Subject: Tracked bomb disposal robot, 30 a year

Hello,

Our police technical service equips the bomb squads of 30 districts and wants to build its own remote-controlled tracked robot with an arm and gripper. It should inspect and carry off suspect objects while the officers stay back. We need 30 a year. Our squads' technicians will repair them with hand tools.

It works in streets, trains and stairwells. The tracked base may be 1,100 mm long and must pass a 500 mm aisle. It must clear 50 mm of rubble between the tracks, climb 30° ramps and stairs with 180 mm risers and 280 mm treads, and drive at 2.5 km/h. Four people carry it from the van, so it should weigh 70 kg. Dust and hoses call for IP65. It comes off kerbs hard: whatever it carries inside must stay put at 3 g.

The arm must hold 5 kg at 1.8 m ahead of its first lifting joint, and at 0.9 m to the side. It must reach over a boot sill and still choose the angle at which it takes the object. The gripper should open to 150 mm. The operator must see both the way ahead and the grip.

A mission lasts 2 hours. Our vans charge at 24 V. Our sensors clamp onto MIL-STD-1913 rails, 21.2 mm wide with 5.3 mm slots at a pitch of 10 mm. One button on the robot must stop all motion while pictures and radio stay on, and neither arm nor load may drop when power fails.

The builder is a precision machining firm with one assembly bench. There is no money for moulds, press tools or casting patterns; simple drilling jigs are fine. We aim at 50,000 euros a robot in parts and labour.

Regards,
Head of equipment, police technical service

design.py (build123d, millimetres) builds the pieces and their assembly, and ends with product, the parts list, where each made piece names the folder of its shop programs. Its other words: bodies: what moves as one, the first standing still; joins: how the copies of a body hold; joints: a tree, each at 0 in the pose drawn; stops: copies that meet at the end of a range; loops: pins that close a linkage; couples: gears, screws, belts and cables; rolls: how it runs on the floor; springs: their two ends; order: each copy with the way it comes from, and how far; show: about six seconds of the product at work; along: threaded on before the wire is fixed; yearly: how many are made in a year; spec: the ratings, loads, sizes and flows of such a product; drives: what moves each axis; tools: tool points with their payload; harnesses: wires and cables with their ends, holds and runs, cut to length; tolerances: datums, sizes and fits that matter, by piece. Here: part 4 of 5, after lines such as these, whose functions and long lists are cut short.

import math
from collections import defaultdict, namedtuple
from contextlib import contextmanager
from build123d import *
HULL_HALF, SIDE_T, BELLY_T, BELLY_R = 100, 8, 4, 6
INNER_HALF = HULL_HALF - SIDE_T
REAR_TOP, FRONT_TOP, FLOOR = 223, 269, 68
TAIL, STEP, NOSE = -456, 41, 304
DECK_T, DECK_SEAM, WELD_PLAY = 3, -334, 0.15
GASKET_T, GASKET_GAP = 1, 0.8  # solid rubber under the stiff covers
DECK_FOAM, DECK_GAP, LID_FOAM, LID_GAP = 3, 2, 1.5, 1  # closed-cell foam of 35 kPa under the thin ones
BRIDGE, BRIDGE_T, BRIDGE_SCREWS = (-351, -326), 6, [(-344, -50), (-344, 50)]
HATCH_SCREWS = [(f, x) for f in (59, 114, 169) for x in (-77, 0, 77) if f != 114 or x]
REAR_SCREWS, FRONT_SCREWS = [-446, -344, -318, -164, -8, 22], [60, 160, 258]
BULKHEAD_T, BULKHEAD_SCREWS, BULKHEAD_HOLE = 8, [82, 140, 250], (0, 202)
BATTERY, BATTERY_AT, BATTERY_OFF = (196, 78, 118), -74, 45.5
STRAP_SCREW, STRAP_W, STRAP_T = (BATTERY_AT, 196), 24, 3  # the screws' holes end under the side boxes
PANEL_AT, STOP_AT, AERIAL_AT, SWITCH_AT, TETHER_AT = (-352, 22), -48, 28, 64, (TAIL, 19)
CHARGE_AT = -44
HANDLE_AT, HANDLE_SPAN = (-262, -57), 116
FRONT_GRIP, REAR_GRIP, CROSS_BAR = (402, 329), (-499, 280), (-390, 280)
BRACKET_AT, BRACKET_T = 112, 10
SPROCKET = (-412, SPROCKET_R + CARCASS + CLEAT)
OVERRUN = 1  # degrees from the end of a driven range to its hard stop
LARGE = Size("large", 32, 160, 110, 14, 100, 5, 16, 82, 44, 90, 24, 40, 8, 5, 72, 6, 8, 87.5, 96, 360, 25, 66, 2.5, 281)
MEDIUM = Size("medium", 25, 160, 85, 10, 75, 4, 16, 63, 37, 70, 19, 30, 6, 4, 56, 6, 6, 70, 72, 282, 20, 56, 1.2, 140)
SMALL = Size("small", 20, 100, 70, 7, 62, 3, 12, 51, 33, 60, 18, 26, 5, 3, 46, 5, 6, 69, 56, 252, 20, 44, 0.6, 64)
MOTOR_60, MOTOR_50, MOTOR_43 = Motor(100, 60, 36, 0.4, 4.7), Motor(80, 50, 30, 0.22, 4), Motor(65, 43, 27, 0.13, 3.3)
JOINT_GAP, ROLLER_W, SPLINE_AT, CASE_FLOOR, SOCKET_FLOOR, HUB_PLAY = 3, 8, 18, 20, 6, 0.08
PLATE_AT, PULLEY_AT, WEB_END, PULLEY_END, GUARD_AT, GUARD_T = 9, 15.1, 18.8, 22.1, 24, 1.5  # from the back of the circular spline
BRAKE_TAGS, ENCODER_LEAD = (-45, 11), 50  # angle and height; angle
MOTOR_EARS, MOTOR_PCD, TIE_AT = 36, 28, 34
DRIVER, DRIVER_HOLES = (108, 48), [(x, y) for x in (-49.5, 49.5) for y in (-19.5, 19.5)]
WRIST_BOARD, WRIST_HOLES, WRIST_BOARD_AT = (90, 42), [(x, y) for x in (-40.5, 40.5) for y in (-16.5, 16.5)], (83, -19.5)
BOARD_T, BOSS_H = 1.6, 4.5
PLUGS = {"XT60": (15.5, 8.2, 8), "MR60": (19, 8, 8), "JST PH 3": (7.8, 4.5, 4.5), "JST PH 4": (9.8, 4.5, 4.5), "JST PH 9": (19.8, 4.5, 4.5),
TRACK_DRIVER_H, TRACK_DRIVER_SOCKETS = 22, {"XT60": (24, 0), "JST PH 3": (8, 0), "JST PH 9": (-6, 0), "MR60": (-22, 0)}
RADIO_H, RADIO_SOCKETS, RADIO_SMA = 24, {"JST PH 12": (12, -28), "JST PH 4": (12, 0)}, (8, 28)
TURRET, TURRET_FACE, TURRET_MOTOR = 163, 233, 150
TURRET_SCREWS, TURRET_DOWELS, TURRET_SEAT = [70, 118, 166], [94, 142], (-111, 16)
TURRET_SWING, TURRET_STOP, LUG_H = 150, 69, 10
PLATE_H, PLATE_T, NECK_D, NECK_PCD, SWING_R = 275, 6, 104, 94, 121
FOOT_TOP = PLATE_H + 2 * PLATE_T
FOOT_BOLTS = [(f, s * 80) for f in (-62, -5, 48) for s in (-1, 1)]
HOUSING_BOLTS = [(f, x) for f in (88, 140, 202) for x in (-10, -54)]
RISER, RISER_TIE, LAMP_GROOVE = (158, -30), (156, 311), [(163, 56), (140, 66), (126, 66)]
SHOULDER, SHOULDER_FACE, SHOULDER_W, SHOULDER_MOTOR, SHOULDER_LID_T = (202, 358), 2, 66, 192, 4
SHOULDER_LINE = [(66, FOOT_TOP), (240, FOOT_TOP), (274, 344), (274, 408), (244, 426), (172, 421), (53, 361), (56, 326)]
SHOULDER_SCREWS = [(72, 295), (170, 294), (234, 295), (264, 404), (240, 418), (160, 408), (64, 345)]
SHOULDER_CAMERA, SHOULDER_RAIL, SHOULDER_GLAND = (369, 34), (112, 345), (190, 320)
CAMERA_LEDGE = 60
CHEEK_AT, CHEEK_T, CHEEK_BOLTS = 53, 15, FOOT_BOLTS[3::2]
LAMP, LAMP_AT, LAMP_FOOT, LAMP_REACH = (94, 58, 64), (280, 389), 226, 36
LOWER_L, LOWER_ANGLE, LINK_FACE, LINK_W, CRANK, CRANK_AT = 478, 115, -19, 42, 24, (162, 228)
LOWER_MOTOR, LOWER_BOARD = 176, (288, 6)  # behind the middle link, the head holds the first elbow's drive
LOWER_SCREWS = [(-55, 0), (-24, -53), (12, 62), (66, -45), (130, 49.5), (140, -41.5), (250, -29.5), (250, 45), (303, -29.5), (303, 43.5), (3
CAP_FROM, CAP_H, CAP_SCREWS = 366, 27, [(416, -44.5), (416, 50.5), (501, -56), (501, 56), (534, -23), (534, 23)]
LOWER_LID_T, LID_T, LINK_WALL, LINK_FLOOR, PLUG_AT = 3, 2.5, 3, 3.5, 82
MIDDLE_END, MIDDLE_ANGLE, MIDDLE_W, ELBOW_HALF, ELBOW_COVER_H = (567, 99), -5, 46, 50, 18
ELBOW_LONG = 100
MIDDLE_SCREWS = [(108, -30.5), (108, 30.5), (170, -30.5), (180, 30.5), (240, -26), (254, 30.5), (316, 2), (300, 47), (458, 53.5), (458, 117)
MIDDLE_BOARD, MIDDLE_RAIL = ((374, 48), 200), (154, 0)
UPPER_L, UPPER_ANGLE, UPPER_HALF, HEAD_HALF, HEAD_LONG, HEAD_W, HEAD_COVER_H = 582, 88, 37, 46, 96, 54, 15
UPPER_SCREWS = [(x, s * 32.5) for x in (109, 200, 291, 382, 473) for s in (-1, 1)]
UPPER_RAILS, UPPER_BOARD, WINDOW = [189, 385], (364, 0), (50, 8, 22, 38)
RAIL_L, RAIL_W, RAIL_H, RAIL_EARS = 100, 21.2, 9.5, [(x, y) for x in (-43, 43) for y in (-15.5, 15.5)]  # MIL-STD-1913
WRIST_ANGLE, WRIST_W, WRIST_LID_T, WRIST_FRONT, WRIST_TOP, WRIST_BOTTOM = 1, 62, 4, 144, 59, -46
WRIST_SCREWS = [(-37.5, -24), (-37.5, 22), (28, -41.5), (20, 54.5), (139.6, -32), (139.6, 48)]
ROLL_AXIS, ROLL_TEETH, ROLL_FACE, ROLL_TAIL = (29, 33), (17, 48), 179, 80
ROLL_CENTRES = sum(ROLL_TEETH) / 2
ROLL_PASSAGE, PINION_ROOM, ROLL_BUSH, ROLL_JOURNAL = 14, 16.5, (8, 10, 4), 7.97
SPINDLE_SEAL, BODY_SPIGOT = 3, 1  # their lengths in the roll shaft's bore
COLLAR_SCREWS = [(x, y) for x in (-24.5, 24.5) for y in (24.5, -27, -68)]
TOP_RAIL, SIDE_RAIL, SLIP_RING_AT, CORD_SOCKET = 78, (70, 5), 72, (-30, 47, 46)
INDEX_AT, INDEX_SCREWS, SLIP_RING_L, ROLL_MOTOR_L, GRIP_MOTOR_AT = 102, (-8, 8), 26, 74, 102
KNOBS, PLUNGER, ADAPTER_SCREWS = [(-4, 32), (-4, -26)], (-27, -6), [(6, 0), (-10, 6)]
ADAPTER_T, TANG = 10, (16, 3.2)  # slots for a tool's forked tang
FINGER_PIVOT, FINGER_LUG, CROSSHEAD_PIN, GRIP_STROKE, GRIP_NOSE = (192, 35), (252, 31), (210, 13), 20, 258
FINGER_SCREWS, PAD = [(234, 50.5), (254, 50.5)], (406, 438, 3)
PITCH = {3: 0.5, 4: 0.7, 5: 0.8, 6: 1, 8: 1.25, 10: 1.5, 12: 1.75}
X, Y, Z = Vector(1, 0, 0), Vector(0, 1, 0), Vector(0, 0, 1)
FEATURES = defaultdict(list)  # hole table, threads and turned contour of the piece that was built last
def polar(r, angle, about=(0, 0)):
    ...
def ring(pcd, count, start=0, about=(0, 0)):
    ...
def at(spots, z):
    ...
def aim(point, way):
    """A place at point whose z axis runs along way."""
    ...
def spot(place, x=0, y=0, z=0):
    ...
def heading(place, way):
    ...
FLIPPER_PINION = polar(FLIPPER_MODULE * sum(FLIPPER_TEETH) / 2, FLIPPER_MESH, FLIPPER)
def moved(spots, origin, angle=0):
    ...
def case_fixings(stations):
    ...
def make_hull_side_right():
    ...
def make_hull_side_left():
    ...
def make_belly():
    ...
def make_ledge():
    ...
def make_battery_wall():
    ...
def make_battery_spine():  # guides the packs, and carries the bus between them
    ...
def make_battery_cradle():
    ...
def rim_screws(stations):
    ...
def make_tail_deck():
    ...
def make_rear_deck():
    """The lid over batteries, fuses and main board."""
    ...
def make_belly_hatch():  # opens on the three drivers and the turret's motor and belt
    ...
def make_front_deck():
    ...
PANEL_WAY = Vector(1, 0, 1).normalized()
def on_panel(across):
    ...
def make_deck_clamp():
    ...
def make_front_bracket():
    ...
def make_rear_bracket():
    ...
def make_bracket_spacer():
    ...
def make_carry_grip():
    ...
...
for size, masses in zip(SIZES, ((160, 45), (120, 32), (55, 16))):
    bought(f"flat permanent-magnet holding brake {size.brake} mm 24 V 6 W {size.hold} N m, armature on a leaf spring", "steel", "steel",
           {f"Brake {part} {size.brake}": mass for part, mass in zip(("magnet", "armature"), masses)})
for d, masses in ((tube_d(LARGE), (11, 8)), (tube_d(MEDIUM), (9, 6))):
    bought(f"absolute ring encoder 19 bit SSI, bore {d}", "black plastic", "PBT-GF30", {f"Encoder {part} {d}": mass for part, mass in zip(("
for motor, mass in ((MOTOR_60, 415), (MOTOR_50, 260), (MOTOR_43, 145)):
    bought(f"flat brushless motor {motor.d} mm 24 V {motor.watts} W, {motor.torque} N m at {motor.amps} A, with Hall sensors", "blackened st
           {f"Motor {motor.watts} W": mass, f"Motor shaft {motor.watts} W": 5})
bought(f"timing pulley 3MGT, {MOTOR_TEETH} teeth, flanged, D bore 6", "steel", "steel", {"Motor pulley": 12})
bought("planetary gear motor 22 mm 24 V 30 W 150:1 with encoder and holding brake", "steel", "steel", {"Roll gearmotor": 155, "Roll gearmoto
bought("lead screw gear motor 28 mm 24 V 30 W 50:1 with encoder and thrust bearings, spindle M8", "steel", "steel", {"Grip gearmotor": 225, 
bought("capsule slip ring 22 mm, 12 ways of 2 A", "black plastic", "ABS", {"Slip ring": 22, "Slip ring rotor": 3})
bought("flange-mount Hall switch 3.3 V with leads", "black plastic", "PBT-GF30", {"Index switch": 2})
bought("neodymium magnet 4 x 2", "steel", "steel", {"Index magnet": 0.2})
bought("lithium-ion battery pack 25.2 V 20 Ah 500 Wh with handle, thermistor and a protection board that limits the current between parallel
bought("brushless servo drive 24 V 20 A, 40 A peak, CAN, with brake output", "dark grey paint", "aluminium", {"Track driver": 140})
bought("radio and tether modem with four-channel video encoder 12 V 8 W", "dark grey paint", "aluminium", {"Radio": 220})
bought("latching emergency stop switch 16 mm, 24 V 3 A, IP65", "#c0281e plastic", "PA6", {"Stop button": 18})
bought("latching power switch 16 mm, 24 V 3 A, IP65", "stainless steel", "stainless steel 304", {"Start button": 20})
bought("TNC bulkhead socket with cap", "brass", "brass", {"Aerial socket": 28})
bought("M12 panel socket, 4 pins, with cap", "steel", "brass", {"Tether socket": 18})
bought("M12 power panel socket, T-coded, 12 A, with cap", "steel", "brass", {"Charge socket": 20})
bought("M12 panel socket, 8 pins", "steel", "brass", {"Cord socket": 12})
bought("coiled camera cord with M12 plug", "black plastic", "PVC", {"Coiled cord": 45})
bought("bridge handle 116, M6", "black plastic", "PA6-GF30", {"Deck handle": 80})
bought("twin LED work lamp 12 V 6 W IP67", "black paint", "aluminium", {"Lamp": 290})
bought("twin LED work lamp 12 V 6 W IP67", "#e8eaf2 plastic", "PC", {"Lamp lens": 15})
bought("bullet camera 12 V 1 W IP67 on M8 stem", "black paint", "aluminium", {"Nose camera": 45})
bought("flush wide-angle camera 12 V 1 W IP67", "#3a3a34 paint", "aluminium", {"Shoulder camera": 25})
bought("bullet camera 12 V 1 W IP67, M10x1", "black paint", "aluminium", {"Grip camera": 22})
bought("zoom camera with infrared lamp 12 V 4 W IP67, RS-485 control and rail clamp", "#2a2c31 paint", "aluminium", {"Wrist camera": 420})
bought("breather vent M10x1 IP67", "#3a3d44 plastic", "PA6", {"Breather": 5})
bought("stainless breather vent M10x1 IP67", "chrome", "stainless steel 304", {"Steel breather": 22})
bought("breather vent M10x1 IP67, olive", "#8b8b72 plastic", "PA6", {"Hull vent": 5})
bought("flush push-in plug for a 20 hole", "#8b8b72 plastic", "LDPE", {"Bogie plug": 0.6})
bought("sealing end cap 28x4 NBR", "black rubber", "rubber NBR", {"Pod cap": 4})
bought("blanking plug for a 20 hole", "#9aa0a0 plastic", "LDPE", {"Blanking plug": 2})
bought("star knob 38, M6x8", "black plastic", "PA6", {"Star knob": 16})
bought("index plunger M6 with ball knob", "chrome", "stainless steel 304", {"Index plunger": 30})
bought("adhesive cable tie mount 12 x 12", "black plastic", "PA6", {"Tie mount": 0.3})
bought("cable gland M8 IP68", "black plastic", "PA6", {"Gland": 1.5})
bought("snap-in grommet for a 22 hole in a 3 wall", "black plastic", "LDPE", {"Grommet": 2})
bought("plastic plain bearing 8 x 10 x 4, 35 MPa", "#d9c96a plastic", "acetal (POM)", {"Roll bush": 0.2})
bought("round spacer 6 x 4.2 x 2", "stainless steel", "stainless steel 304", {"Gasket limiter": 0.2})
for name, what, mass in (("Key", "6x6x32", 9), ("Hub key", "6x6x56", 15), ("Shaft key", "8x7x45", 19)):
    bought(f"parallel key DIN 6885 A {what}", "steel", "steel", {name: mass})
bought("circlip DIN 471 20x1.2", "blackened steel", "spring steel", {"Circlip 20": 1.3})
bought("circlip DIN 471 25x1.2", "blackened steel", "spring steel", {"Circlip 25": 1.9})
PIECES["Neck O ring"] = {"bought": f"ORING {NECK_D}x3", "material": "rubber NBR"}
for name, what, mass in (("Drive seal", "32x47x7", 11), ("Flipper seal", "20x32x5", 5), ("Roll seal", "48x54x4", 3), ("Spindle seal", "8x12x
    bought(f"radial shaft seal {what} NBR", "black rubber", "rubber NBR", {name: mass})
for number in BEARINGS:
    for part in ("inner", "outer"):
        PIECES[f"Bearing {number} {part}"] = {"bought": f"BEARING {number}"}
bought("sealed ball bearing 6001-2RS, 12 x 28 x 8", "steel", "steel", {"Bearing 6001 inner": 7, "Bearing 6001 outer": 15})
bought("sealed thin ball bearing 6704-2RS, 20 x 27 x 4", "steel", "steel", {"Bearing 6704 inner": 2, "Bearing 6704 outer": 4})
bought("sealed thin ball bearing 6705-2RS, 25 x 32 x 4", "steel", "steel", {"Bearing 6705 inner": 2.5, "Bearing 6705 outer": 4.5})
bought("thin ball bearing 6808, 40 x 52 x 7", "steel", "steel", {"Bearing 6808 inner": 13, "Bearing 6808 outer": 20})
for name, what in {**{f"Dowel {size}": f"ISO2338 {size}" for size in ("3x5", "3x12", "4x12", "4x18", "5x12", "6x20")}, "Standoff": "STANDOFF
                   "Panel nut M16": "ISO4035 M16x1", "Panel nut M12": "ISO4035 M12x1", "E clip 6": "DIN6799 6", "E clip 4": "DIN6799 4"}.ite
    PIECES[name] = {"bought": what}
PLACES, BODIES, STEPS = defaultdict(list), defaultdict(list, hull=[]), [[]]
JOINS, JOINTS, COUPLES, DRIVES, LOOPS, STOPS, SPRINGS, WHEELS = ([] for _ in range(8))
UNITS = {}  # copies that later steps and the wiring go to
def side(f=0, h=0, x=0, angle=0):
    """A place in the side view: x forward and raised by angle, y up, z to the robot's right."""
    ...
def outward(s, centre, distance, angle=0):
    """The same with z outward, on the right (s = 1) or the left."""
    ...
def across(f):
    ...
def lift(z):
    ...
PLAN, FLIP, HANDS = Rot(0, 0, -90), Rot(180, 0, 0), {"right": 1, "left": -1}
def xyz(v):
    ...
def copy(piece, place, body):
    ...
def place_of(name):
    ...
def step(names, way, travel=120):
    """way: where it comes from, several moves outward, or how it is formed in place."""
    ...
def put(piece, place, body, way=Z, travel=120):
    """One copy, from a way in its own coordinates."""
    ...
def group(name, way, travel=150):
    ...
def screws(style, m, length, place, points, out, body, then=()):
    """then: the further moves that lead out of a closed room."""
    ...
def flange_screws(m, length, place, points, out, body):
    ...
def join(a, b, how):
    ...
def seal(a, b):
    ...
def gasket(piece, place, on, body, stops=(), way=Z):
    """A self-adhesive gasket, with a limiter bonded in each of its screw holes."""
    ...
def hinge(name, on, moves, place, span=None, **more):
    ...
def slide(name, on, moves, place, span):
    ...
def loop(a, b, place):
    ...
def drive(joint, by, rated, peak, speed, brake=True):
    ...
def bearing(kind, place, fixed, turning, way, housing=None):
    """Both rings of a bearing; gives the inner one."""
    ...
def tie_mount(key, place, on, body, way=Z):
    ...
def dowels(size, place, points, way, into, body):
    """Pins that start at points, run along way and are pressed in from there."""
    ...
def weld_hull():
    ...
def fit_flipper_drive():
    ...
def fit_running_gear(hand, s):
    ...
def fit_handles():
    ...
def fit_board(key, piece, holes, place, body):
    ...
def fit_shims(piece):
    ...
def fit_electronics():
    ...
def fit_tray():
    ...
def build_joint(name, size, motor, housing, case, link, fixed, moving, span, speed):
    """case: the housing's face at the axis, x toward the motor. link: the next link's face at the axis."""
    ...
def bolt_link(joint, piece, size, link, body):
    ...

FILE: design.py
def fit_rail(place, body):
    rail = put("Accessory rail", place, body, Z, 30)
    screws("Button", 3, 6, place, at(RAIL_EARS, 3), Z, body)
    return rail


CHAIN, EFFICIENCY = ["hull", "turret", "lower link", "middle link", "upper link", "wrist"], 0.76
ELBOW_1 = polar(LOWER_L, LOWER_ANGLE, SHOULDER)
ELBOW_2 = moved([MIDDLE_END], ELBOW_1, MIDDLE_ANGLE)[0]
TURRET_CASE = PLAN * Pos(TURRET, 0, TURRET_FACE) * FLIP
NECK = PLAN * Pos(TURRET, 0, TURRET_FACE + JOINT_GAP)
HOUSING = side(x=SHOULDER_FACE)
CHEEK = side(x=CHEEK_AT + CHEEK_T)
LOWER = side(*SHOULDER, LINK_FACE, LOWER_ANGLE) * FLIP
MIDDLE = side(*ELBOW_1, LINK_FACE - JOINT_GAP, MIDDLE_ANGLE)
UPPER = side(*ELBOW_2, LINK_FACE, UPPER_ANGLE) * FLIP
WRIST = side(*polar(UPPER_L, UPPER_ANGLE, ELBOW_2), LINK_FACE - JOINT_GAP, WRIST_ANGLE)
GRIPPER = WRIST * Pos(0, *ROLL_AXIS)
DECK = PLAN * lift(REAR_TOP + DECK_GAP + DECK_T)
CONSOLE = DECK * lift(LID_GAP)


def fit_turret():
    with group("turret drive", Z):
        case = put("Turret case", TURRET_CASE, "hull")
        build_joint("turret", LARGE, MOTOR_50, case, TURRET_CASE * Rot(0, 0, TURRET_MOTOR), NECK, "hull", "turret", (-TURRET_SWING, TURRET_SWING), 20)
        post, = screws("Cap", 10, 20, TURRET_CASE, [(-TURRET_STOP, 0, 0)], -Z, "hull")
        tie_mount("case", PLAN * Pos(TURRET + 56, 48.5, TURRET_FACE - CASE_FLOOR / 2) * Rot(0, 0, -math.degrees(math.atan2(51, 48))) * Rot(-90, 0, 0), case, "hull")
        neck = put("Turret neck", NECK, "turret")
        bolt_link("turret", "Turret neck", LARGE, NECK, "turret")
        dowels("5x12", PLAN * Pos(TURRET, 0), at(ring(NECK_PCD, 2), PLATE_H - 6.5), Z, neck, "turret")
    STOPS.extend({"joint": "turret", "at": s * (TURRET_SWING + OVERRUN), "between": [neck, post]} for s in (-1, 1))
    fit_shims("Case shim")
    for hand, s in HANDS.items():
        screws("Button", 6, 20, side(), at(case_fixings(TURRET_SCREWS), s * HULL_HALF), Z * s, "hull")
        dowels("6x20", side(), at(case_fixings(TURRET_DOWELS), s * (HULL_HALF - 20)), Z * s, f"Hull side {hand}-1", "hull")


def fit_shoulder():
    deck = PLAN * lift(FRONT_TOP + DECK_GAP)
    gasket("Front gasket", PLAN * lift(FRONT_TOP), "Ledge-2", "hull", rim_screws(FRONT_SCREWS))
    with group("front deck", Z):
        sheet = put("Front deck", deck, "hull")
        put("Neck O ring", deck * Pos(TURRET, 0, -1.7), "hull", -Z)
        join(put("Neck seal holder", deck * Pos(TURRET, 0), "hull", -Z), sheet, "glue")  # it cures in place, centred by its ring
    screws("Sunk", 4, 12, deck, at(rim_screws(FRONT_SCREWS), DECK_T), Z, "hull")
    plate = PLAN * Pos(TURRET, 0, PLATE_H)
    seal(put("Turret plate", plate, "turret"), "Turret neck-1")
    screws("Sunk", 5, 16, plate, at(ring(NECK_PCD, 8, 22.5), PLATE_T), Z, "turret")
    with group("shoulder", Z):
        housing = put("Shoulder housing", HOUSING, "turret")
        tie_mount("riser", HOUSING * Pos(*RISER_TIE, CASE_FLOOR) * Rot(0, 0, 90), housing, "turret")
        build_joint("shoulder", LARGE, MOTOR_60, housing, HOUSING * Pos(*SHOULDER) * Rot(0, 0, SHOULDER_MOTOR), LOWER * lift(CRANK), "turret", "lower link", (-113, 73), 10)
        eye = HOUSING * Plane(origin=(SHOULDER_LINE[2][0], *SHOULDER_CAMERA), x_dir=Y, z_dir=X).location
        seal(put("Shoulder camera", eye, "turret"), housing)
        screws("Sunk", 3, 10, eye, at(ring(38, 2), 4), Z, "turret")
        foot = put("Shoulder foot", plate * lift(PLATE_T), "turret", -Z)
        seal(foot, housing)
        screws("Sunk", 6, 14, plate, at(from_turret(HOUSING_BOLTS), PLATE_T), -Z, "turret")
    seal(foot, "Turret plate-1")
    screws("Cap", 6, 12, plate, at([p for p in FOOT_BOLTS if p not in CHEEK_BOLTS], 2 * PLATE_T), Z, "turret")


def fit_links():
    with group("lower link", X):
        link = put("Lower link", LOWER, "lower link")
        join(put("Blanking plug", LOWER * plug_place(), "lower link"), link, "snap")
        put("Breather", LOWER * HEAD_VENT, "lower link")
        tie_mount("lower foot", LOWER * Pos(110, 0, CRANK + LINK_FLOOR), link, "lower link")
        build_joint("first elbow", LARGE, MOTOR_60, link, LOWER * FIRST_ELBOW, MIDDLE, "lower link", "middle link", (-60, 210), 12)
        fit_board("first elbow driver", "Driver board", DRIVER_HOLES, LOWER * Pos(*LOWER_BOARD, LINK_FLOOR + BOSS_H) * Rot(0, 0, 180), "lower link")
    bolt_link("shoulder", "Lower link", LARGE, LOWER * lift(CRANK), "lower link")
    with group("middle link", -X):
        link = put("Middle link", MIDDLE, "middle link")
        build_joint("second elbow", MEDIUM, MOTOR_50, link, MIDDLE * ELBOWS[1], UPPER, "middle link", "upper link", (-183, 87), 15)
        place = MIDDLE * Pos(*MIDDLE_BOARD[0], MIDDLE_W - LINK_FLOOR - BOSS_H) * Rot(0, 0, MIDDLE_BOARD[1]) * FLIP
        fit_board("second elbow driver", "Driver board", DRIVER_HOLES, place, "middle link")
        for key, x in (("middle foot", 136), ("middle beam", 230)):
            tie_mount(key, MIDDLE * Pos(x, 0, MIDDLE_W - LINK_FLOOR) * FLIP, link, "middle link")
        put("Breather", MIDDLE * ELBOW_VENT, "middle link")
        fit_rail(MIDDLE * Pos(*MIDDLE_RAIL, MIDDLE_W), "middle link")
    bolt_link("first elbow", "Middle link", LARGE, MIDDLE, "middle link")
    with group("upper link", X):
        link = put("Upper link", UPPER, "upper link")
        build_joint("wrist pitch", SMALL, MOTOR_43, link, UPPER * HEADS[1], WRIST, "upper link", "wrist", (-50, 170), 25)
        fit_board("wrist pitch driver", "Driver board", DRIVER_HOLES, UPPER * Pos(*UPPER_BOARD, LINK_FLOOR + BOSS_H) * Rot(0, 0, 180), "upper link")
        tie_mount("upper foot", UPPER * Pos(160, 0, LINK_FLOOR), link, "upper link")
        put("Steel breather", UPPER * FOOT_VENT, "upper link")
        for centre in UPPER_RAILS:
            fit_rail(UPPER * Plane(origin=(centre, UPPER_HALF, LINK_W / 2), x_dir=X, z_dir=Y).location, "upper link")
    bolt_link("second elbow", "Upper link", MEDIUM, UPPER, "upper link")

def fit_wrist():
    axis, forward = WRIST * ROLL, heading(WRIST, X)
    motor = axis * Pos(0, -ROLL_CENTRES)
    rotor = motor * Rot(0, 0, -90)
    with group("wrist", -X):
        housing = put("Wrist housing", WRIST, "wrist")
        fit_board("wrist board", "Wrist board", WRIST_HOLES, WRIST * Pos(*WRIST_BOARD_AT, LINK_FLOOR + BOSS_H), "wrist")
        unit = copy("Roll gearmotor", motor, "wrist"), copy("Roll gearmotor shaft", rotor, "roll pinion")
        step(unit, [forward * -30, X * -80])
        screws("Sunk", 3, 16, motor, at(ring(17, 2), WRIST_FRONT), Z, "wrist")
        inner = [bearing("Bearing 6808", axis * lift(137), "wrist", "gripper", Z, housing)]
        join(put("Roll pinion", rotor, "roll pinion"), unit[1], "glue")  # retaining compound
        screws("Set", 3, 4, rotor, [(6.5, 0, 156.5)], X, "roll pinion")
        with group("roll unit", forward):
            collar = put("Roll collar", axis * lift(WRIST_FRONT), "wrist")
            inner.append(bearing("Bearing 6808", axis * lift(163), "wrist", "gripper", -Z, collar))
            join(put("Roll bush", motor * lift(WRIST_FRONT + PINION_ROOM), "wrist", -Z), collar, "press")
            join(put("Roll seal", axis * lift(174), "wrist"), collar, "press")
            shaft = put("Roll shaft", axis, "gripper")
            put("Roll gear", axis, "gripper", -Z)
            for s in (-1, 1):
                join(put("Dowel 3x5", axis * aim((0, s * 17.5, 158), Y * s), "gripper", -Z, 8), shaft, "press")
            join(put("Index magnet", axis * aim((0, 17.6, INDEX_AT), Y), "gripper"), shaft, "glue")
            grip = copy("Grip gearmotor", axis, "gripper"), copy("Grip spindle", axis, "grip spindle")
            step(grip, -forward, 200)
            screws("Sunk", 3, 12, axis, at(ring(21, 4, 45), ROLL_FACE), Z, "gripper")
            join(put("Spindle seal", axis * lift(ROLL_FACE - BODY_SPIGOT - SPINDLE_SEAL), "gripper"), shaft, "press")  # a fitting sleeve takes it over the thread
            driver = put("Slip ring driver", axis * lift(ROLL_TAIL), "gripper", -Z)
        screws("Button", 3, 16, axis, at(COLLAR_SCREWS, WRIST_FRONT + 11), Z, "wrist")
        switch = WRIST * Pos(INDEX_AT, WRIST_TOP - 4, ROLL_AXIS[1]) * Rot(90, 0, 0)
        put("Index switch", switch, "wrist", Y, 60)
        screws("Sunk", 3, 8, switch, [(x, 0, -4) for x in INDEX_SCREWS], -Z, "wrist")
        with group("slip ring", [forward * -12, X * -80]):
            put("Slip ring holder", axis * lift(SLIP_RING_AT), "wrist")
            step([copy("Slip ring", axis * lift(SLIP_RING_AT), "wrist"), copy("Slip ring rotor", axis * lift(SLIP_RING_AT), "gripper")], forward)
            screws("Button", 3, 8, axis, at(ring(31, 2), SLIP_RING_AT + 2.5), Z, "wrist")
        screws("Sunk", 3, 10, WRIST, [(SLIP_RING_AT - 4, WRIST_TOP, ROLL_AXIS[1] + s * 10) for s in (-1, 1)], Y, "wrist")
        put("Cord socket", WRIST * aim(CORD_SOCKET, SOCKET_WAY), "wrist")
        tie_mount("wrist", WRIST * Pos(4, WRIST_BOTTOM + 4, 48) * Rot(-90, 0, 0), housing, "wrist", [Z * 10, Y * -40])
    bolt_link("wrist pitch", "Wrist housing", SMALL, WRIST, "wrist")
    for name in inner + [driver]:
        join(name, shaft, "press")
    join("Slip ring rotor-1", driver, "glue")  # silicone, which spares the slip ring's bearings
    seal(collar, housing)
    hinge("wrist roll", "wrist", "gripper", axis * lift(WRIST_FRONT))
    hinge("roll pinion", "wrist", "roll pinion", motor * lift(WRIST_FRONT))
    hinge("grip", "gripper", "grip spindle", axis * lift(ROLL_FACE), (-360 * GRIP_STROKE / PITCH[8], 0))
    slide("crosshead", "gripper", "crosshead", GRIPPER * Pos(CROSSHEAD_PIN[0], 0), (0, GRIP_STROKE))
    COUPLES.append({"follows": "roll pinion", "drive": "wrist roll", "ratio": -ROLL_TEETH[1] / ROLL_TEETH[0], "between": ["Roll pinion-1", "Roll gear-1"]})
    COUPLES.append({"follows": "crosshead", "drive": "grip", "ratio": -PITCH[8] / 360, "between": ["Crosshead-1", grip[1]]})
    drive("wrist roll", unit, 9, 11, 60)
    drive("grip", grip, 1.6, 2.8, 900, brake=False)  # the spindle locks itself; it is homed by closing at a low current


def pinned(pin, clip, place, half, body):
    put(pin, place * FLIP, body, -Z, 40)
    put(clip, place * FLIP * lift(half + 0.02), body, -X, 10)


def fit_gripper():
    axis = WRIST * ROLL
    with group("gripper body", heading(WRIST, X)):
        seal(put("Gripper body", GRIPPER, "gripper"), "Roll shaft-1")
        put("Crosshead", GRIPPER, "crosshead", Y)
    screws("Cap", 3, 12, axis, at(BODY_SCREWS, ROLL_FACE + 8), Z, "gripper")
    put("Grip camera", axis * lift(GRIP_NOSE), "gripper")
    for name, place, s in (("upper", GRIPPER, 1), ("lower", GRIPPER * FLIP, -1)):
        finger, toggle = f"{name} finger", f"{name} toggle"
        pivot, lug, cross = (GRIPPER * Pos(x, s * y) * Rot(0, 0, -90 * s) for x, y in (FINGER_PIVOT, FINGER_LUG, CROSSHEAD_PIN))
        with group(finger, heading(place, Y)):
            blade = put("Finger", place, finger)
            join(put("Finger pad", place * Rot(-90, 0, 0), finger, -Z), blade, "glue")
            for z in (-1, 1):
                put("Finger lever", place * lift(13 * z), finger, Z * z)
                screws("Button", 5, 12, place, at(FINGER_SCREWS, 15 * z), Z * z, finger)
        pinned("Finger pin", "E clip 6", pivot, 15.1, finger)
        for z in (-1, 1):
            put("Toggle link", place * lift(8.7 * z), toggle, [Y * 3.2, Z * 40 * z])
        for end in (lug, cross):
            pinned("Toggle pin", "E clip 4", end, 10.3, toggle)
        hinge(finger, "gripper", finger, place * Pos(*FINGER_PIVOT))
        hinge(toggle, "crosshead", toggle, cross)
        loop(toggle, finger, lug)


def fit_cover(kind, half, long, height, place, body):
    gasket(f"{kind} gasket", place, f"{body.capitalize()}-1", body)
    put(f"{kind} cover", place * lift(GASKET_GAP), body)
    screws("Cap", 4, 25, place, at(case_screws(half, long), GASKET_GAP + height), Z, body)


def close_arm():
    lid = WRIST * lift(WRIST_W)
    gasket("Wrist gasket", lid * lift(-LID_GAP), "Wrist housing-1", "wrist")
    put("Wrist lid", lid, "wrist")
    screws("Sunk", 3, 10, lid, at(WRIST_SCREWS, WRIST_LID_T), Z, "wrist")
    fit_rail(lid * Pos(*SIDE_RAIL, WRIST_LID_T), "wrist")
    put("Tool adapter", lid * lift(WRIST_LID_T), "wrist")
    screws("Sunk", 4, 14, lid, at(ADAPTER_SCREWS, WRIST_LID_T + ADAPTER_T), Z, "wrist")
    put("Index plunger", lid * Pos(*PLUNGER, WRIST_LID_T + ADAPTER_T), "wrist")
    step([copy("Star knob", lid * Pos(*p, WRIST_LID_T), "wrist") for p in KNOBS], -X)
    rail = fit_rail(WRIST * WRIST_RAIL, "wrist")
    join(put("Wrist camera", WRIST * WRIST_RAIL, "wrist", -X), rail, "clamp")
    put("Coiled cord", WRIST, "wrist", SOCKET_WAY)

    gasket("Upper gasket", UPPER * lift(LINK_W - LID_GAP), "Upper link-1", "upper link")
    put("Upper lid", UPPER * lift(LINK_W), "upper link")
    screws("Sunk", 3, 8, UPPER, at(UPPER_SCREWS, LINK_W + LID_T), Z, "upper link")
    for place in HEADS:
        fit_cover("Head", HEAD_HALF, HEAD_LONG, HEAD_COVER_H, UPPER * place * lift(HEAD_W), "upper link")
    gasket("Middle gasket", MIDDLE * lift(LID_T + LID_GAP - LID_FOAM), "Middle link-1", "middle link", way=-Z)
    put("Middle lid", MIDDLE, "middle link", [Z * -2.8, X * 15 + Y * 15, Z * -60])
    screws("Sunk", 3, 8, MIDDLE, at(MIDDLE_SCREWS, 0), -Z, "middle link")
    for place in ELBOWS:
        fit_cover("Elbow", ELBOW_HALF, ELBOW_LONG, ELBOW_COVER_H, MIDDLE * place * lift(MIDDLE_W), "middle link")
    seal(put("Head cap", LOWER * lift(LINK_W), "lower link"), "Lower link-1")
    screws("Button", 4, 35, LOWER, at(CAP_SCREWS, LINK_W + CAP_H), Z, "lower link")
    top = CRANK + LINK_W + LOWER_LID_T
    seal(put("Lower lid", LOWER, "lower link"), "Lower link-1")  # the same bead fills the seam to the head cap
    screws("Sunk", 3, 10, LOWER, [(x, y, top if x < CRANK_AT[0] else top - CRANK) for x, y in LOWER_SCREWS], Z, "lower link")
    with group("cheek", X):
        cheek = put("Shoulder cheek", CHEEK, "turret")
        tie_mount("cheek", CHEEK * Pos(186, 322) * FLIP, cheek, "turret")
    screws("Cap", 6, 20, PLAN * Pos(TURRET, 0), at(CHEEK_BOLTS, FOOT_TOP + 8), Z, "turret")

    lid = HOUSING * lift(SHOULDER_W)
    gasket("Shoulder gasket", lid * lift(-LID_GAP), "Shoulder housing-1", "turret", way=[Z * 5, Y * 10, Z * 60])
    put("Shoulder lid", lid, "turret", [Z * 5, Y * 10, Z * 60])
    put("Gland", lid * Pos(*SHOULDER_GLAND, SHOULDER_LID_T), "turret", Z, 20)
    screws("Sunk", 4, 12, lid, at(SHOULDER_SCREWS, SHOULDER_LID_T), Z, "turret")
    fit_rail(lid * Pos(*SHOULDER_RAIL, SHOULDER_LID_T), "turret")
    for hand, s in HANDS.items():
        foot = side(LAMP_FOOT, LAMP_AT[1], -s * (CHEEK_AT + CHEEK_T)) * Rot(90 * s, 0, 0)
        lamp = across(LAMP_AT[0]) * Pos(-s * (CHEEK_AT + CHEEK_T + LAMP_REACH + LAMP[0] / 2), LAMP_AT[1])
        with group(f"{hand} lamp", X * -s):
            put("Lamp bracket", foot, "turret")
            UNITS[f"{hand} lamp"] = copy("Lamp", lamp, "turret")
            step([UNITS[f"{hand} lamp"], copy("Lamp lens", lamp, "turret")], X * -s)
            screws("Cap", 6, 12, foot, [(LAMP_AT[0] - LAMP_FOOT, LAMP_REACH - 3, 0)], -Y, "turret")
        screws("Button", 4, 8, foot, [(0, 3, z) for z in (-10, 10)], Y, "turret")


def close_hull():
    for hand, s in HANDS.items():
        UNITS[f"{hand} battery"] = put("Battery", PLAN * Pos(BATTERY_AT, -s * BATTERY_OFF, FLOOR), "hull", Z, 200)
    put("Battery strap", across(BATTERY_AT), "hull", Y, 200)
    for s in HANDS.values():
        screws("Button", 5, 8, side(), at([STRAP_SCREW], s * (INNER_HALF - WELD_PLAY - STRAP_T)), Z * -s, "hull", [Y * 30, Z * 160])
    under = PLAN * lift(FLOOR - BELLY_T) * FLIP  # the hatch stays open until the arm's loom is plugged in
    gasket("Hatch gasket", under, "Belly-1", "hull", HATCH_SCREWS)
    put("Belly hatch", under * lift(DECK_GAP + BELLY_T) * FLIP, "hull", -Z)
    screws("Sunk", 4, 10, under, at(HATCH_SCREWS, DECK_GAP + BELLY_T), Z, "hull")
    with group("tail deck", [Z * 20, Y * 30, Z * 120]):
        bridge = put("Deck bridge", PLAN * lift(REAR_TOP - BRIDGE_T), "hull")
        gasket("Rear gasket", PLAN * lift(REAR_TOP), bridge, "hull", rim_screws(REAR_SCREWS) + BRIDGE_SCREWS)
        put("Tail deck", DECK * lift(-DECK_T), "hull")
        screws("Sunk", 4, 10, DECK, at(BRIDGE_SCREWS, 0), Z, "hull")
    with group("rear deck", Z):
        put("Rear deck", DECK * lift(-DECK_T), "hull")
        put("Deck handle", DECK * Pos(*HANDLE_AT), "hull")
        screws("Button", 6, 12, DECK, at(ring(HANDLE_SPAN, 2, 0, HANDLE_AT), -DECK_T), -Z, "hull")
    screws("Sunk", 4, 12, DECK, at(rim_screws(REAR_SCREWS[2:4]), 0), Z, "hull")
    for hand, s in HANDS.items():
        seal(bridge, f"Hull side {hand}-1")
        put("Deck clamp", DECK * Pos(sum(REAR_SCREWS[4:]) / 2, -s * (HULL_HALF - SIDE_T / 2)) * Rot(0, 0, 90 - 90 * s), "hull")
    screws("Button", 4, 20, DECK, at(rim_screws(REAR_SCREWS[4:]), 8), Z, "hull")
    gasket("Console gasket", DECK, "Tail deck-1", "hull")
    with group("console", Z):
        put("Console", CONSOLE, "hull")
        panel = [("Stop button", 16, aim(on_panel(STOP_AT), PANEL_WAY)), ("Start button", 16, aim(on_panel(SWITCH_AT), PANEL_WAY)),
                 ("Aerial socket", 12, aim(on_panel(AERIAL_AT), PANEL_WAY)), ("Tether socket", 12, aim((TETHER_AT[0], 0, TETHER_AT[1]), -X)),
                 ("Charge socket", 12, aim((TETHER_AT[0], CHARGE_AT, TETHER_AT[1]), -X))]
        for piece, m, place in panel:
            put(piece, CONSOLE * place, "hull", Z, 40)
            put(f"Panel nut M{m}", CONSOLE * place * lift(-3 - m / 2), "hull", -Z, 20)
    screws("Cap", 4, 16, CONSOLE, at(rim_screws(REAR_SCREWS[:2]), 4), Z, "hull")
    put("Cross bar", side(*CROSS_BAR), "hull", Y)
    for s in HANDS.values():
        end = outward(s, CROSS_BAR, BRACKET_AT + BRACKET_T)
        put("Bumper", end, "hull")
        flange_screws(8, 50, end, [(0, 0, 25)], Z, "hull")


weld_hull()
fit_flipper_drive()
fit_electronics()
fit_turret()
fit_handles()
for hand, s in HANDS.items():
    fit_running_gear(hand, s)
fit_tray()
fit_shoulder()
fit_links()
fit_wrist()
fit_gripper()
close_arm()
close_hull()


# ======================================================================== Wiring
#
# Rails
#   VBAT    25.2 V 40 A  two packs with a 20 A fuse each (battery leads); they are charged in place, as a pair, with 8 A through a fuse and a diode (charge lead)
#   VL      25.2 V 3 A   from VBAT through its fuse and the start button; every board makes its own 12 V and 3.3 V from it
#   VDRIVE  25.2 V 30 A  from VBAT through two watched relays in series; their coils and the precharge lie behind the stop button and the controller's watchdog
#   TRACK   25.2 V 20 A  from VDRIVE through a fuse to each track driver (drive supplies)
#   VM      25.2 V 10 A  from VDRIVE through a fuse to the bridges and brakes of the joints; without it the brakes close
# Each brake, lamp and camera lead has a resettable fuse on its board.
# The six drivers are alike, so camera and lamp sockets that the table doesn't name stay empty.
# The controller holds the sum of all drives to the relays' 30 A.
# The bus carries VM, VL, CAN and one video pair for each camera, from the main board through the flipper, turret, shoulder, elbow and wrist pitch drivers
# to the wrist board. All four cameras stay on.
#
# What                                        Driver or input                   Cable
#   track motors, their brakes and encoders     track drivers                     track motor leads
#   flipper motor, brake and encoder            flipper driver J3, J4, J5         flipper leads
#   turret motor, brake and encoder             turret driver J3, J4, J5          turret leads, turret loom
#   shoulder motor, brake and encoder           shoulder driver J3, J4, J5        turret loom
#   elbow and wrist pitch motors and brakes     their drivers' J3, J4             their leads
#   elbow and wrist pitch encoders              their drivers' J5                 the loom through that joint
#   roll motor, brake, encoder; index switch    wrist board J4; J5                roll motor lead; index lead
#   grip motor, its encoder, and grip camera    wrist board J3                    slip ring lead, gripper loom
#   nose and shoulder cameras                   flipper and shoulder drivers' J6  nose camera lead, turret loom
#   wrist camera, with RS-485 for its zoom      wrist board J2                    cord socket lead
#   right and left lamp                         shoulder and turret drivers' J7   turret loom
#   start and stop buttons, radio, charger      main board J8, J9, J10, J11       their leads
#   tilt sensor                                 on the main board

# The free lengths of each harness, run by run
CUTS = {
    "right battery lead": [95], "right drive supply": [85], "right drive CAN": [85], "right track motor lead": [140], "right track sensor lead": [125],
    "left battery lead": [95], "left drive supply": [85], "left drive CAN": [85], "left track motor lead": [140], "left track sensor lead": [125],
    "start button lead": [200], "stop button lead": [210], "radio lead": [160], "charge lead": [240], "aerial lead": [160], "tether lead": [130],
    "hull bus": [135, 145, 180], "flipper bus": [180], "turret bus": [150], "flipper motor lead": [85], "flipper brake lead": [100],
    "flipper encoder lead": [100, 75], "nose camera lead": [135, 75, 80], "turret motor lead": [115], "turret brake lead": [175],
    "turret loom": [55, 70, 80, 55, 90, 80, 65, 70, 46, 31, 190, 125, 95, 55, 75, 75, 80, 120, 160, 100, 125, 105, 31, 250, 145],
    "first elbow motor lead": [70], "first elbow brake lead": [155], "second elbow motor lead": [110], "second elbow brake lead": [195],
    "wrist pitch motor lead": [140], "wrist pitch brake lead": [190], "first elbow loom": [39, 75, 110, 31, 280, 100, 125],
    "second elbow loom": [55, 90, 100, 31, 300, 175], "wrist pitch loom": [65, 100, 100, 31, 185, 60], "roll motor lead": [100], "index lead": [130],
    "slip ring lead": [100], "cord socket lead": [145], "gripper loom": [70, 153, 92],
}
HARNESSES = []
COLOURS = {"GND": "black", "+3V3": "orange", "U": "yellow", "V": "green", "W": "blue", "BRAKE": "blue", "HALL1": "brown", "HALL2": "violet", "HALL3": "white",
           "CLOCK": "brown", "DATA": "violet", "COUNT1": "yellow", "COUNT2": "green", "COUNT3": "yellow", "COUNT4": "green", "INDEX": "white", "VL": "orange",
           "LAMP": "blue", "ROLL2": "blue", "GRIP2": "blue", "COIL": "blue"}

# These nets run as screened twisted pairs. The screens of a plug end together on its ground pin.
PAIRS = {"CANH": "CANL", **{f"{name}P": f"{name}N" for name in ("TX", "RX", "SER", "VID1", "VID2", "VID3", "VID4")}}


# Pin by pin: net, wire gauge and amps
def bus_pins(*cameras):
    plus, minus = ([n and f"VID{n}{leg}" for n in cameras] for leg in "PN")
    return [("VM", 20, 3.5), ("VM", 20, 3.5), ("VL", 22, 1.5), "CANH", *plus, ("GND", 20, 4), ("GND", 20, 4), None, "CANL", *minus]


def camera_pins(n):
    return ["CAM", "GND", f"VID{n}P", f"VID{n}N"]


HULL_BUS, TURRET_BUS, ARM_BUS, WRIST_BUS = bus_pins(1, 2, 3, 4), bus_pins(1, 2, 3, None), bus_pins(1, 2, None, None), bus_pins(1, 2)
MOTOR = ["HALL1", "HALL2", "HALL3", "+3V3", *[(phase, 20, MOTOR_60.amps) for phase in "UVW"], "GND"]
BRAKE, ENCODER, LAMP_PINS = [("VBRAKE", 26, 0.25), ("BRAKE", 26, 0.25)], ["+3V3", "GND", "CLOCK", "DATA"], [("VLAMP", 26, 0.5), None, ("LAMP", 26, 0.5)]
ROLL_PINS = ["+3V3", "GND", "COUNT1", "COUNT2", ("ROLL1", 26, 1.2), ("ROLL2", 26, 1.2), *BRAKE]
GRIP_PINS = ["+3V3", "GND", "COUNT3", "COUNT4", ("GRIP1", 26, 1.2), ("GRIP2", 26, 1.2)]


def wires(a, b, pins, far=None, first=1):
    """From the pins of a to those of b, which has no gaps unless far gives them."""
    used = [(k, (pin, 28, 0.1) if isinstance(pin, str) else pin) for k, pin in enumerate(pins, first) if pin]
    goals = [n for n, pin in enumerate(far or used, 1) if pin]
    return [[net, f"{a}.{k}", f"{b}.{n}", f"AWG{gauge} {'silicone' if gauge < 18 else 'flex'} {COLOURS.get(net, 'red')}", amps]
            for n, (k, (net, gauge, amps)) in zip(goals, used)]


def paired(table):
    """Splits a table into single wires and screened pairs."""
    ends, cables = {net: (a.split("."), b.split(".")) for net, a, b, *_ in table}, []
    for plus, minus in PAIRS.items():
        if plus in ends:
            cores = [[net, ends[net][0][1], ends[net][1][1], colour, 0.05] for net, colour in ((plus, "white"), (minus, "blue"))]
            cables.append({"kind": "2x0.05 screened twisted pair robot cable", "d": 1.6, "from": ends[plus][0][0], "to": ends[plus][1][0], "cores": cores})
    return {"wires": [row for row in table if row[0] not in (*PAIRS, *PAIRS.values())], "cables": cables}


def via(place, *points):
    return [xyz(spot(place, *p)) for p in points]


def header(board, ref, **more):
    return {"board": UNITS[board], "ref": ref, **more}


def end(on, by, place, point, out, row=Y, **more):
    return {"on": on, "by": by, "at": via(place, point)[0], "out": xyz(heading(place, out)), "row": xyz(heading(place, row)), **more}


def socket(on, kind, table, z):
    return end(on, kind, place_of(on), (*table[kind], z + PLUGS[kind][2]), Z)


def tie(key, height=6.5, x=0):
    place = place_of(UNITS[key])
    return {"tie": UNITS[key], "at": via(place, (x, 0, height))[0], "along": xyz(heading(place, X))}


def hold(place, point, along, **more):
    return {"at": via(place, point)[0], "along": xyz(heading(place, along)), **more}


def harness(name, after, ends, runs, holds=None, sleeved=(), wires=(), **conductors):
    """Each run names its two ends or holds, with the points that it is led through between them."""
    runs = [[run[0], length, *run[1:]] for run, length in zip(runs, CUTS[name], strict=True)]
    runs = [{"via": run, "cover": "sleeve"} if run[-1] in sleeved else run for run in runs]
    HARNESSES.append({"name": name, "after": after, "ends": ends, "holds": holds or {}, "runs": runs, **paired(wires), **conductors})


def lead(name, after, a, b, pins, points=(), far=None, sleeved=False):
    """sleeved: it passes a cut edge."""
    harness(name, after, {"a": a, "b": b}, [["a", *points, "b"]], sleeved=["b"] * sleeved, wires=wires("a", "b", pins, far))


def rear_of(joint):
    return place_of(UNITS[f"{joint} brake"])


def motor_end(joint, size, motor, angle=0):
    return end(UNITS[f"{joint} motor"], "lead", rear_of(joint) * Pos(size.reach, 0) * Rot(0, 0, angle), (motor.d / 2, 0, 2), X)


def brake_end(joint, size):
    angle, z = BRAKE_TAGS
    return end(UNITS[f"{joint} brake"], "lead", rear_of(joint) * Rot(0, 0, angle), (size.brake / 2 + 3, 0, z), X)


def encoder_end(joint, size):
    place = rear_of(joint) * Pos(*encoder_lead(size), GUARD_AT)
    return end(UNITS[f"{joint} encoder"], "solder", place, (0, 0, 0), Z, pins={str(k): p for k, p in enumerate(via(place, *ring(1.4, 4)), 1)})


def bore_way(joint, size):
    """From the tie on the belt guard through the joint's hollow axis."""
    return via(rear_of(joint), (10, 0, GUARD_AT + 6.5), (-1, 0, GUARD_AT - 6), (0, 0, 0), (0, 0, -back(size) - size.end - SOCKET_FLOOR))


THREADED, LABELLED = {"fitted_in_place": True}, {"keyed": "labelled IN and OUT; both carry the same pins"}


def wire_hull():
    last = "Battery-2"
    for (hand, s), (pack, supply, can) in zip(HANDS.items(), (("J1", "J2", "J3"), ("J4", "J5", "J6"))):
        side_of, letter, driver = PLAN * Pos(0, -s * BATTERY_OFF), hand[0].upper(), UNITS[f"{hand} driver"]
        plugs = {kind: socket(driver, kind, TRACK_DRIVER_SOCKETS, TRACK_DRIVER_H) for kind in TRACK_DRIVER_SOCKETS}
        lead(f"{hand} battery lead", last, header("main", pack), end(UNITS[f"{hand} battery"], "lead", side_of, (-158, 0, FLOOR + BATTERY[2]), Z),
             [("GND", 14, 15), (f"PACK_{letter}", 14, 15)], via(side_of, (-182, 0, 212)))
        lead(f"{hand} drive supply", last, header("main", supply), plugs["XT60"], [("GND", 14, 16), (f"TRACK_{letter}", 14, 16)], via(PLAN, (-296, -s * 60, 210)))
        lead(f"{hand} drive CAN", last, header("main", can), plugs["JST PH 3"], ["CANH", "CANL", "GND"], via(PLAN, (-305, -s * 38, 186)))
        for name, kind, f, pins in (("motor", "MR60", -358, [(phase, 14, 16) for phase in "UVW"]),
                                    ("sensor", "JST PH 9", -334, ["+5V", "GND", "HALL1", "HALL2", "HALL3", "COUNT1", "COUNT2", ("+24V", 26, 0.4), ("BRAKE", 26, 0.4)])):
            motor = PLAN * Pos(f, -s * (INNER_HALF - 34), SPROCKET[1]) * Rot(-50 * s, 0, 0)
            lead(f"{hand} track {name} lead", "@tray", plugs[kind], end(f"Track gearmotor {hand}-1", "lead", motor, (0, 0, 28), Z, X), pins,
                 via(PLAN, (f, -s * 40, 206 if kind == "MR60" else 188), (f, -s * 16, 160)), sleeved=True)
    lead("start button lead", last, header("main", "J8"), end("Start button-1", "spade 2.8", place_of("Start button-1"), (0, 0, -18), -Z),
         [("START", 22, 2), ("VL", 22, 2)], via(PLAN, (-300, 24, 205), (-384, 44, 196)))
    lead("stop button lead", last, header("main", "J9"), end("Stop button-1", "spade 2.8", place_of("Stop button-1"), (0, 0, -18), -Z),
         [("VL", 22, 0.1), None, ("COIL", 22, 0.1)], via(PLAN, (-300, -8, 205), (-384, -20, 200)))
    lead("radio lead", last, header("main", "J10"), socket("Radio-1", "JST PH 12", RADIO_SOCKETS, RADIO_H),
         [("+12V", 24, 0.7), ("GND", 24, 0.7), "CANH", "CANL", *[net for n in range(1, 5) for net in camera_pins(n)[2:]]], via(PLAN, (-345, -4, 182)))
    lead("charge lead", last, header("main", "J11", **THREADED), end("Charge socket-1", "lead", place_of("Charge socket-1"), (0, 0, -14), -Z),
         [("GND", 16, 8), ("CHARGE", 16, 8)], via(PLAN, (-280, -78, 204), (-370, -76, 208), (-400, -52, 236)), sleeved=True)
    harness("aerial lead", last, {"a": end("Radio-1", "SMA", place_of("Radio-1"), (*RADIO_SMA, RADIO_H + 6), Z),
                                  "b": end("Aerial socket-1", "SMA", place_of("Aerial socket-1"), (0, 0, -14), -Z)},
            [["a", *via(PLAN, (-428, 50, 225), (-412, 66, 205), (-392, 44, 210)), "b"]], cables=[{"kind": "coax RG178", "d": 1.8, "from": "a", "to": "b"}])
    lead("tether lead", last, socket("Radio-1", "JST PH 4", RADIO_SOCKETS, RADIO_H), end("Tether socket-1", "solder", place_of("Tether socket-1"), (0, 0, -14), -Z),
         ["TXP", "RXP", "TXN", "RXN"], via(PLAN, (-396, 0, 225)))

    last = "@turret drive"
    harness("hull bus", "@tray", {"a": header("main", "J7", **THREADED), "b": header("flipper driver", "J2", **LABELLED)},
            [["a", *via(PLAN, (-220, 30, 196), (-190, 2, 190)), "rear"], ["rear", "front"], ["front", *via(PLAN, (STEP, *BULKHEAD_HOLE), (80, 16, 204), (98, 48, 194)), "b"]],
            {"rear": tie("bay rear", 8), "front": tie("bay front", 8)}, ["front"], wires=wires("a", "b", HULL_BUS, HULL_BUS))
    lead("flipper bus", "@bulkhead", header("flipper driver", "J1", **LABELLED), header("turret driver", "J1", **LABELLED), TURRET_BUS,
         via(PLAN, (108, 36, 76), (108, -36, 76)), TURRET_BUS)
    lead("turret bus", "@bulkhead", header("turret driver", "J2", **LABELLED), header("shoulder driver", "J1", **LABELLED), TURRET_BUS,
         via(PLAN, (92, -58, 156), (96, -24, 120)), TURRET_BUS)
    motor = side(*FLIPPER_PINION)
    for name, ref, z, pins in (("motor", "J3", -48, MOTOR), ("brake", "J4", -74, BRAKE)):
        lead(f"flipper {name} lead", "@bulkhead", header("flipper driver", ref), end("Flipper gearmotor-1", "lead", motor, (-30, 0, z), -X), pins)
    harness("flipper encoder lead", "@bulkhead", {"a": header("flipper driver", "J5"), "b": end("Flipper encoder head-1", "lead", place_of("Flipper encoder head-1"), (-32, 0, 3), -X)},
            [["a", "wall"], ["wall", "b"]], {"wall": tie("wall", 5.5)}, wires=wires("a", "b", ENCODER))
    harness("nose camera lead", "@bulkhead", {"a": header("flipper driver", "J6", **THREADED), "b": end("Nose camera-1", "lead", place_of("Nose camera-1"), (0, 0, -14), -Z)},
            [["a", "wall"], ["wall", *via(PLAN, (196, 82, 204)), "case"], ["case", "b"]], {"wall": tie("nose", 5.5), "case": {**tie("case", 5.5), "after": last}}, ["wall", "case", "b"],
            wires=wires("a", "b", camera_pins(4)[:2] + [None, None] + camera_pins(4)[2:]))
    rear = rear_of("turret")
    lead("turret motor lead", last, header("turret driver", "J3"), motor_end("turret", LARGE, MOTOR_50, -40), MOTOR, via(PLAN, (90, -82, 135), (76, -84, 182)))
    lead("turret brake lead", last, header("turret driver", "J4"), brake_end("turret", LARGE), BRAKE, via(PLAN, (104, -62, 120)) + via(rear, (48, -48, 20)))

def wire_turret():
    """One loom, plugged in the hull, and then threaded through turret and shoulder as far as the lower link's board."""
    turret, shoulder = rear_of("turret"), rear_of("shoulder")
    lamps = {hand: end(UNITS[f"{hand} lamp"], "screw", place_of(UNITS[f"{hand} lamp"]), (30 * s, -18, -LAMP[2] / 2), -Z, pitch=2) for hand, s in HANDS.items()}
    ends = {"bus": header("shoulder driver", "J2", **THREADED, **LABELLED), "elbow bus": header("first elbow driver", "J2", **THREADED, **LABELLED),
            "left lamp plug": header("turret driver", "J7", **THREADED), "turret encoder plug": header("turret driver", "J5", **THREADED),
            **{f"{name} plug": header("shoulder driver", f"J{k}", **THREADED) for k, name in enumerate(("motor", "brake", "encoder", "camera", "right lamp"), 3)},
            "motor": end(UNITS["shoulder motor"], "solder", shoulder, (LARGE.reach + 25, 0, PLATE_AT), Z),
            "brake": brake_end("shoulder", LARGE), "encoder": encoder_end("shoulder", LARGE), "turret encoder": encoder_end("turret", LARGE),
            "camera": end("Shoulder camera-1", "solder", place_of("Shoulder camera-1"), (0, 9, -9), -Z, X), "right lamp": lamps["right"], "left lamp": lamps["left"]}
    groove = PLAN * lift(PLATE_H + PLATE_T + 1.7)
    holds = {"fork": hold(PLAN, (104, -6, 146), (0.5, -0.3, 0.8)), "turret": tie("turret guard", 6.5, TIE_AT), "riser": tie("riser", 8.5),
             **{name: hold(shoulder * Rot(0, 0, angle), (r, 0, PLATE_AT + z), Y, by="glue", on="Shoulder housing-1")
                for name, angle, r, z in (("wall", 56, 55.5, 5), ("ledge", 125, CAMERA_LEDGE, 1.5))},
             "shoulder": tie("shoulder guard", 5, TIE_AT), "foot": tie("lower foot", 7), "gland": hold(place_of("Gland-1"), (0, 0, 7), Z, by="Gland-1"),
             "potting": hold(groove, (131, 66, 3), (-0.7, 0, 0.7), by="glue", on="Shoulder foot-1"), "cheek": tie("cheek", 5.5)}
    runs = [[name, "fork"] for name in ends if name == "bus" or name.endswith("plug")]
    runs += [["fork", "turret"], ["turret encoder", "turret"],
             ["turret", *via(turret, (12, 0, 34), (0, 0, 18), (0, 0, -54)), *via(PLAN, (160, -15, 273), (*RISER, 292)), "riser"],
             ["riser", *via(shoulder, (56, 24, 4), (62, 36, 14), (80, 26, 30), (108, 4, 28)), "motor"], ["riser", *via(shoulder, (56, 14, 9), (50, -22, 11)), "brake"],
             ["riser", *via(HOUSING, (157, 323, 35), (165, 318, 44)), "wall"], ["wall", *via(HOUSING, (213, 302.3, 43)), "ledge"],
             ["ledge", *via(HOUSING, (258.3, 347, 43), (255, 361, 43)), "camera"],
             ["riser", *via(shoulder, (52, 34, 12), (40, 44, 27)), "gland"], ["gland", *via(HOUSING, (198, 318, 112)), "right lamp"],
             ["riser", *via(groove, (159, -14, 0), (*LAMP_GROOVE[0], 0)), "potting"], ["potting", *via(groove, (122, 69, 20), (140, 74, 38)), "cheek"],
             ["cheek", *via(PLAN, (216, 100, 330)), "left lamp"],
             ["riser", *via(shoulder, (54, 28, 6), (57, 40, 19), (62, 26, 30), (58, 6, 30)), "shoulder"], ["encoder", "shoulder"],
             ["shoulder", *bore_way("shoulder", LARGE), *via(LOWER, (18, 0, 62), (50, 0, 58)), "foot"], ["foot", *via(LOWER, (186, 2, 40), (226, 6, 38)), "elbow bus"]]
    table = wires("bus", "elbow bus", ARM_BUS, ARM_BUS)
    for name, pins in (("motor", MOTOR), ("brake", BRAKE), ("encoder", ENCODER), ("camera", camera_pins(3)), ("right lamp", LAMP_PINS), ("left lamp", LAMP_PINS),
                       ("turret encoder", ENCODER)):
        table += wires(f"{name} plug", name, pins)
    for stage, names in (("@shoulder", "motor, brake, encoder, camera, riser, wall, ledge, shoulder, potting"), ("@lower link", "foot, elbow bus"),
                         ("@turret guard", "turret, turret encoder")):
        for name in names.split(", "):
            (ends | holds)[name]["after"] = stage
    harness("turret loom", "@turret drive", ends, runs, holds, ("right lamp", "cheek", "left lamp"), wires=table)


def wire_links():
    beside = [(100, -14, 2), (90, -20, 9), (69, -24, 15), (44, -32, 12)]
    for joint, size, motor, way in (("first elbow", LARGE, MOTOR_60, [(118, -22, 2), (102, -26, 12), (87, -24, 15), (56, -38, 12)]),
                                    ("second elbow", MEDIUM, MOTOR_50, beside), ("wrist pitch", SMALL, MOTOR_43, beside)):
        driver = f"{joint} driver"
        lead(f"{joint} motor lead", UNITS[driver], header(driver, "J3"), motor_end(joint, size, motor), MOTOR)
        lead(f"{joint} brake lead", UNITS[driver], header(driver, "J4"), brake_end(joint, size), BRAKE, via(rear_of(joint), *way))
    over = [(99, 16, 6), (88, 16, 17), (72, 10, 30)]
    for joint, size, goal, mounts, fork, rise, beyond, last, stage in (
            ("first elbow", LARGE, header("second elbow driver", "J2", **THREADED, **LABELLED), ["middle foot", "middle beam"], ((122, 22, 4), (0.9, -0.4, 0)),
             [(106, 28, 9), (92, 24, 24), (72, 10, 30)], via(MIDDLE, (18, 0, 44), (60, 0, 40), (98, 0, 34)), via(MIDDLE, (290, 16, 14), (316, 26, 8)), "@middle link"),
            ("second elbow", MEDIUM, header("wrist pitch driver", "J2", **THREADED, **LABELLED), ["upper foot"], ((108, 14, -10), (0.6, 0.2, -0.8)),
             over, via(UPPER, (18, 0, 44), (60, 0, 36), (98, 0, 30)), via(UPPER, (270, 0, 24), (306, 0, 37)), "@upper link"),
            ("wrist pitch", SMALL, header("wrist board", "J1", **THREADED), ["wrist"], ((118, 12, 6), X), over, via(WRIST, (-10, -10, 44), (-14, -28, 48)), [], "@wrist")):
        driver = f"{joint} driver"
        harness(f"{joint} loom", stage,
                {"bus": header(driver, "J1", **THREADED, **LABELLED), "plug": header(driver, "J5", **THREADED), "encoder": encoder_end(joint, size), "next": goal},
                [["bus", "fork"], ["plug", "fork"], ["fork", *via(rear_of(joint), *rise), "guard"], ["encoder", "guard"],
                 ["guard", *bore_way(joint, size), *beyond, mounts[0]], *zip(mounts, mounts[1:]), [mounts[-1], *last, "next"]],
                {"fork": hold(rear_of(joint), *fork), "guard": tie(f"{joint} guard", 5, TIE_AT), **{mount: tie(mount, 7) for mount in mounts}},
                wires=wires("bus", "next", ARM_BUS, WRIST_BUS if size is SMALL else ARM_BUS) + wires("plug", "encoder", ENCODER))


def wire_wrist():
    axis = WRIST * ROLL
    lead("roll motor lead", "@wrist", header("wrist board", "J4"), end("Roll gearmotor-1", "lead", axis, (0, -ROLL_CENTRES, WRIST_FRONT - 9 - ROLL_MOTOR_L), -Z),
         ROLL_PINS, via(WRIST, (86, -32, 38), (60, -20, 50), (50, -6, 42)))
    lead("index lead", "@wrist", header("wrist board", "J5"), end("Index switch-1", "lead", place_of("Index switch-1"), (0, 5, 2.2), Y, X), ["+3V3", "GND", "INDEX"],
         via(WRIST, (112, -30, 40), (108, 4, 56), (104, 32, 58)))
    lead("slip ring lead", "@wrist", header("wrist board", "J3"), end("Slip ring-1", "lead", axis, (0, 0, SLIP_RING_AT - SLIP_RING_L), -Z), camera_pins(2) + GRIP_PINS,
         via(WRIST, (66, -26, 28), (54, -8, 21), (34, 12, 26)))
    lead("cord socket lead", "@wrist", header("wrist board", "J2", **THREADED), end("Cord socket-1", "lead", place_of("Cord socket-1"), (0, 0, -7), -Z),
         [("ZOOM", 26, 0.4), ("GND", 26, 0.4), "VID1P", "VID1N", "SERP", "SERN"], via(WRIST, (50, -26, 48), (10, 26, 52)))
    harness("gripper loom", "Grip gearmotor-1",  # the camera's lead is potted where it leaves the roll shaft, and in the camera's side port
            {"ring": end("Slip ring rotor-1", "solder", axis, (0, 0, SLIP_RING_AT + 13), Z, pins={str(k): p for k, p in enumerate(via(axis, *at(ring(4, 10), SLIP_RING_AT + 13)), 1)}),
             "motor": end("Grip gearmotor-1", "lead", axis, (-8, 0, GRIP_MOTOR_AT), -Z),
             "camera": end("Grip camera-1", "solder", axis, (11, 0, GRIP_NOSE + 4), X, pitch=1, after="Grip camera-1")},
            [["ring", *via(axis, (0, 9, 93), (11, 2, 94), (2, -12, 95)), "motor"],
             ["ring", *via(axis, (-8, 5, 91), (-13, -6, 90), (2, -15, 92), (*CAMERA_LEAD, 108), (*CAMERA_LEAD, 168)), "potting"], ["potting", *via(axis, (19, 0, 252)), "camera"]],
            {"potting": hold(axis, (*CAMERA_LEAD, ROLL_FACE + 1), Z, by="glue", on="Gripper body-1", after="Grip camera-1")}, ["camera"],
            wires=wires("ring", "camera", camera_pins(2)) + wires("ring", "motor", GRIP_PINS, first=5))


wire_hull()
wire_turret()
wire_links()
wire_wrist()


def copies(piece, make, *sizes):
    """All copies of a piece, at their places. Bought units and screwed pairs list their threads."""
    FEATURES.clear()
    part = make(*sizes)
    if FEATURES["threads"] and ("bought" in PIECES[piece] or piece in SCREWED):
        PIECES[piece]["threads"] = FEATURES["threads"]
    return [place * part for place in PLACES[piece]]


SCREWED = ("Flipper hub", "Spring leg", "Spring sleeve", "Preload nut")
# These pairs are screwed together on the bench, have their dowel holes reamed through both, and stay matched.
DOWELLED = [["Turret neck", "Turret plate"], ["Turret case", "Hull side right"], ["Turret case", "Hull side left"],
            *[["Output hub large", link] for link in ("Turret neck", "Lower link", "Middle link")], ["Output hub medium", "Upper link"], ["Output hub small", "Wrist housing"]]
OPEN = -360 * GRIP_STROKE / PITCH[8]

if __name__ == "__main__":
    assembly = Compound(children=[
        *copies("Hull side right", make_hull_side_right),  # Hull side right
        *copies("Hull side left", make_hull_side_left),  # Hull side left
        *copies("Ledge", make_ledge),  # Ledge
        *copies("Battery wall", make_battery_wall),  # Battery wall
        *copies("Battery spine", make_battery_spine),  # Battery spine
        *copies("Battery cradle", make_battery_cradle),  # Battery cradle
        *copies("Side box", make_side_box),  # Side box
        *copies("Bogie", make_bogie),  # Bogie
        *copies("Shoulder foot", make_shoulder_foot),  # Shoulder foot
        *copies("Shoulder housing", make_shoulder_housing),  # Shoulder housing
        *copies("Shoulder lid", make_shoulder_lid),  # Shoulder lid
        *copies("Shoulder cheek", make_shoulder_cheek),  # Shoulder cheek
        *copies("Lower link", make_lower_link),  # Lower link
        *copies("Head cap", make_head_cap),  # Head cap
        *copies("Middle link", make_middle_link),  # Middle link
        *copies("Upper link", make_upper_link),  # Upper link
        *copies("Wrist housing", make_wrist_housing),  # Wrist housing
        *copies("Wrist lid", make_wrist_lid),  # Wrist lid
        *copies("Roll collar", make_roll_collar),  # Roll collar
        *copies("Belly", make_belly),  # Belly
        *copies("Belly hatch", make_belly_hatch),  # Belly hatch
        *copies("Tail deck", make_tail_deck),  # Tail deck
        *copies("Front deck", make_front_deck),  # Front deck
        *copies("Lower lid", make_lower_lid),  # Lower lid
        *copies("Middle lid", make_middle_lid),  # Middle lid
        *copies("Upper lid", make_upper_lid),  # Upper lid
        *copies("Rear deck", make_rear_deck),  # Rear deck
        *copies("Badge", make_badge),  # Badge
        *copies("Flipper hub", make_flipper_hub),  # Flipper hub
        *copies("Deck clamp", make_deck_clamp),  # Deck clamp
        *copies("Front bracket", make_front_bracket),  # Front bracket
        *copies("Rear bracket", make_rear_bracket),  # Rear bracket
        *copies("Bracket spacer", make_bracket_spacer),  # Bracket spacer
        *copies("Carry grip", make_carry_grip),  # Carry grip
        *copies("Cross bar", make_cross_bar),  # Cross bar
        *copies("Road wheel", make_road_wheel),  # Road wheel
        *copies("Bearing pod", make_bearing_pod),  # Bearing pod
        *copies("Bogie pod", make_bogie_pod),  # Bogie pod
        *copies("Drive cartridge", make_drive_cartridge),  # Drive cartridge
        *copies("Flipper flange", make_flipper_flange),  # Flipper flange
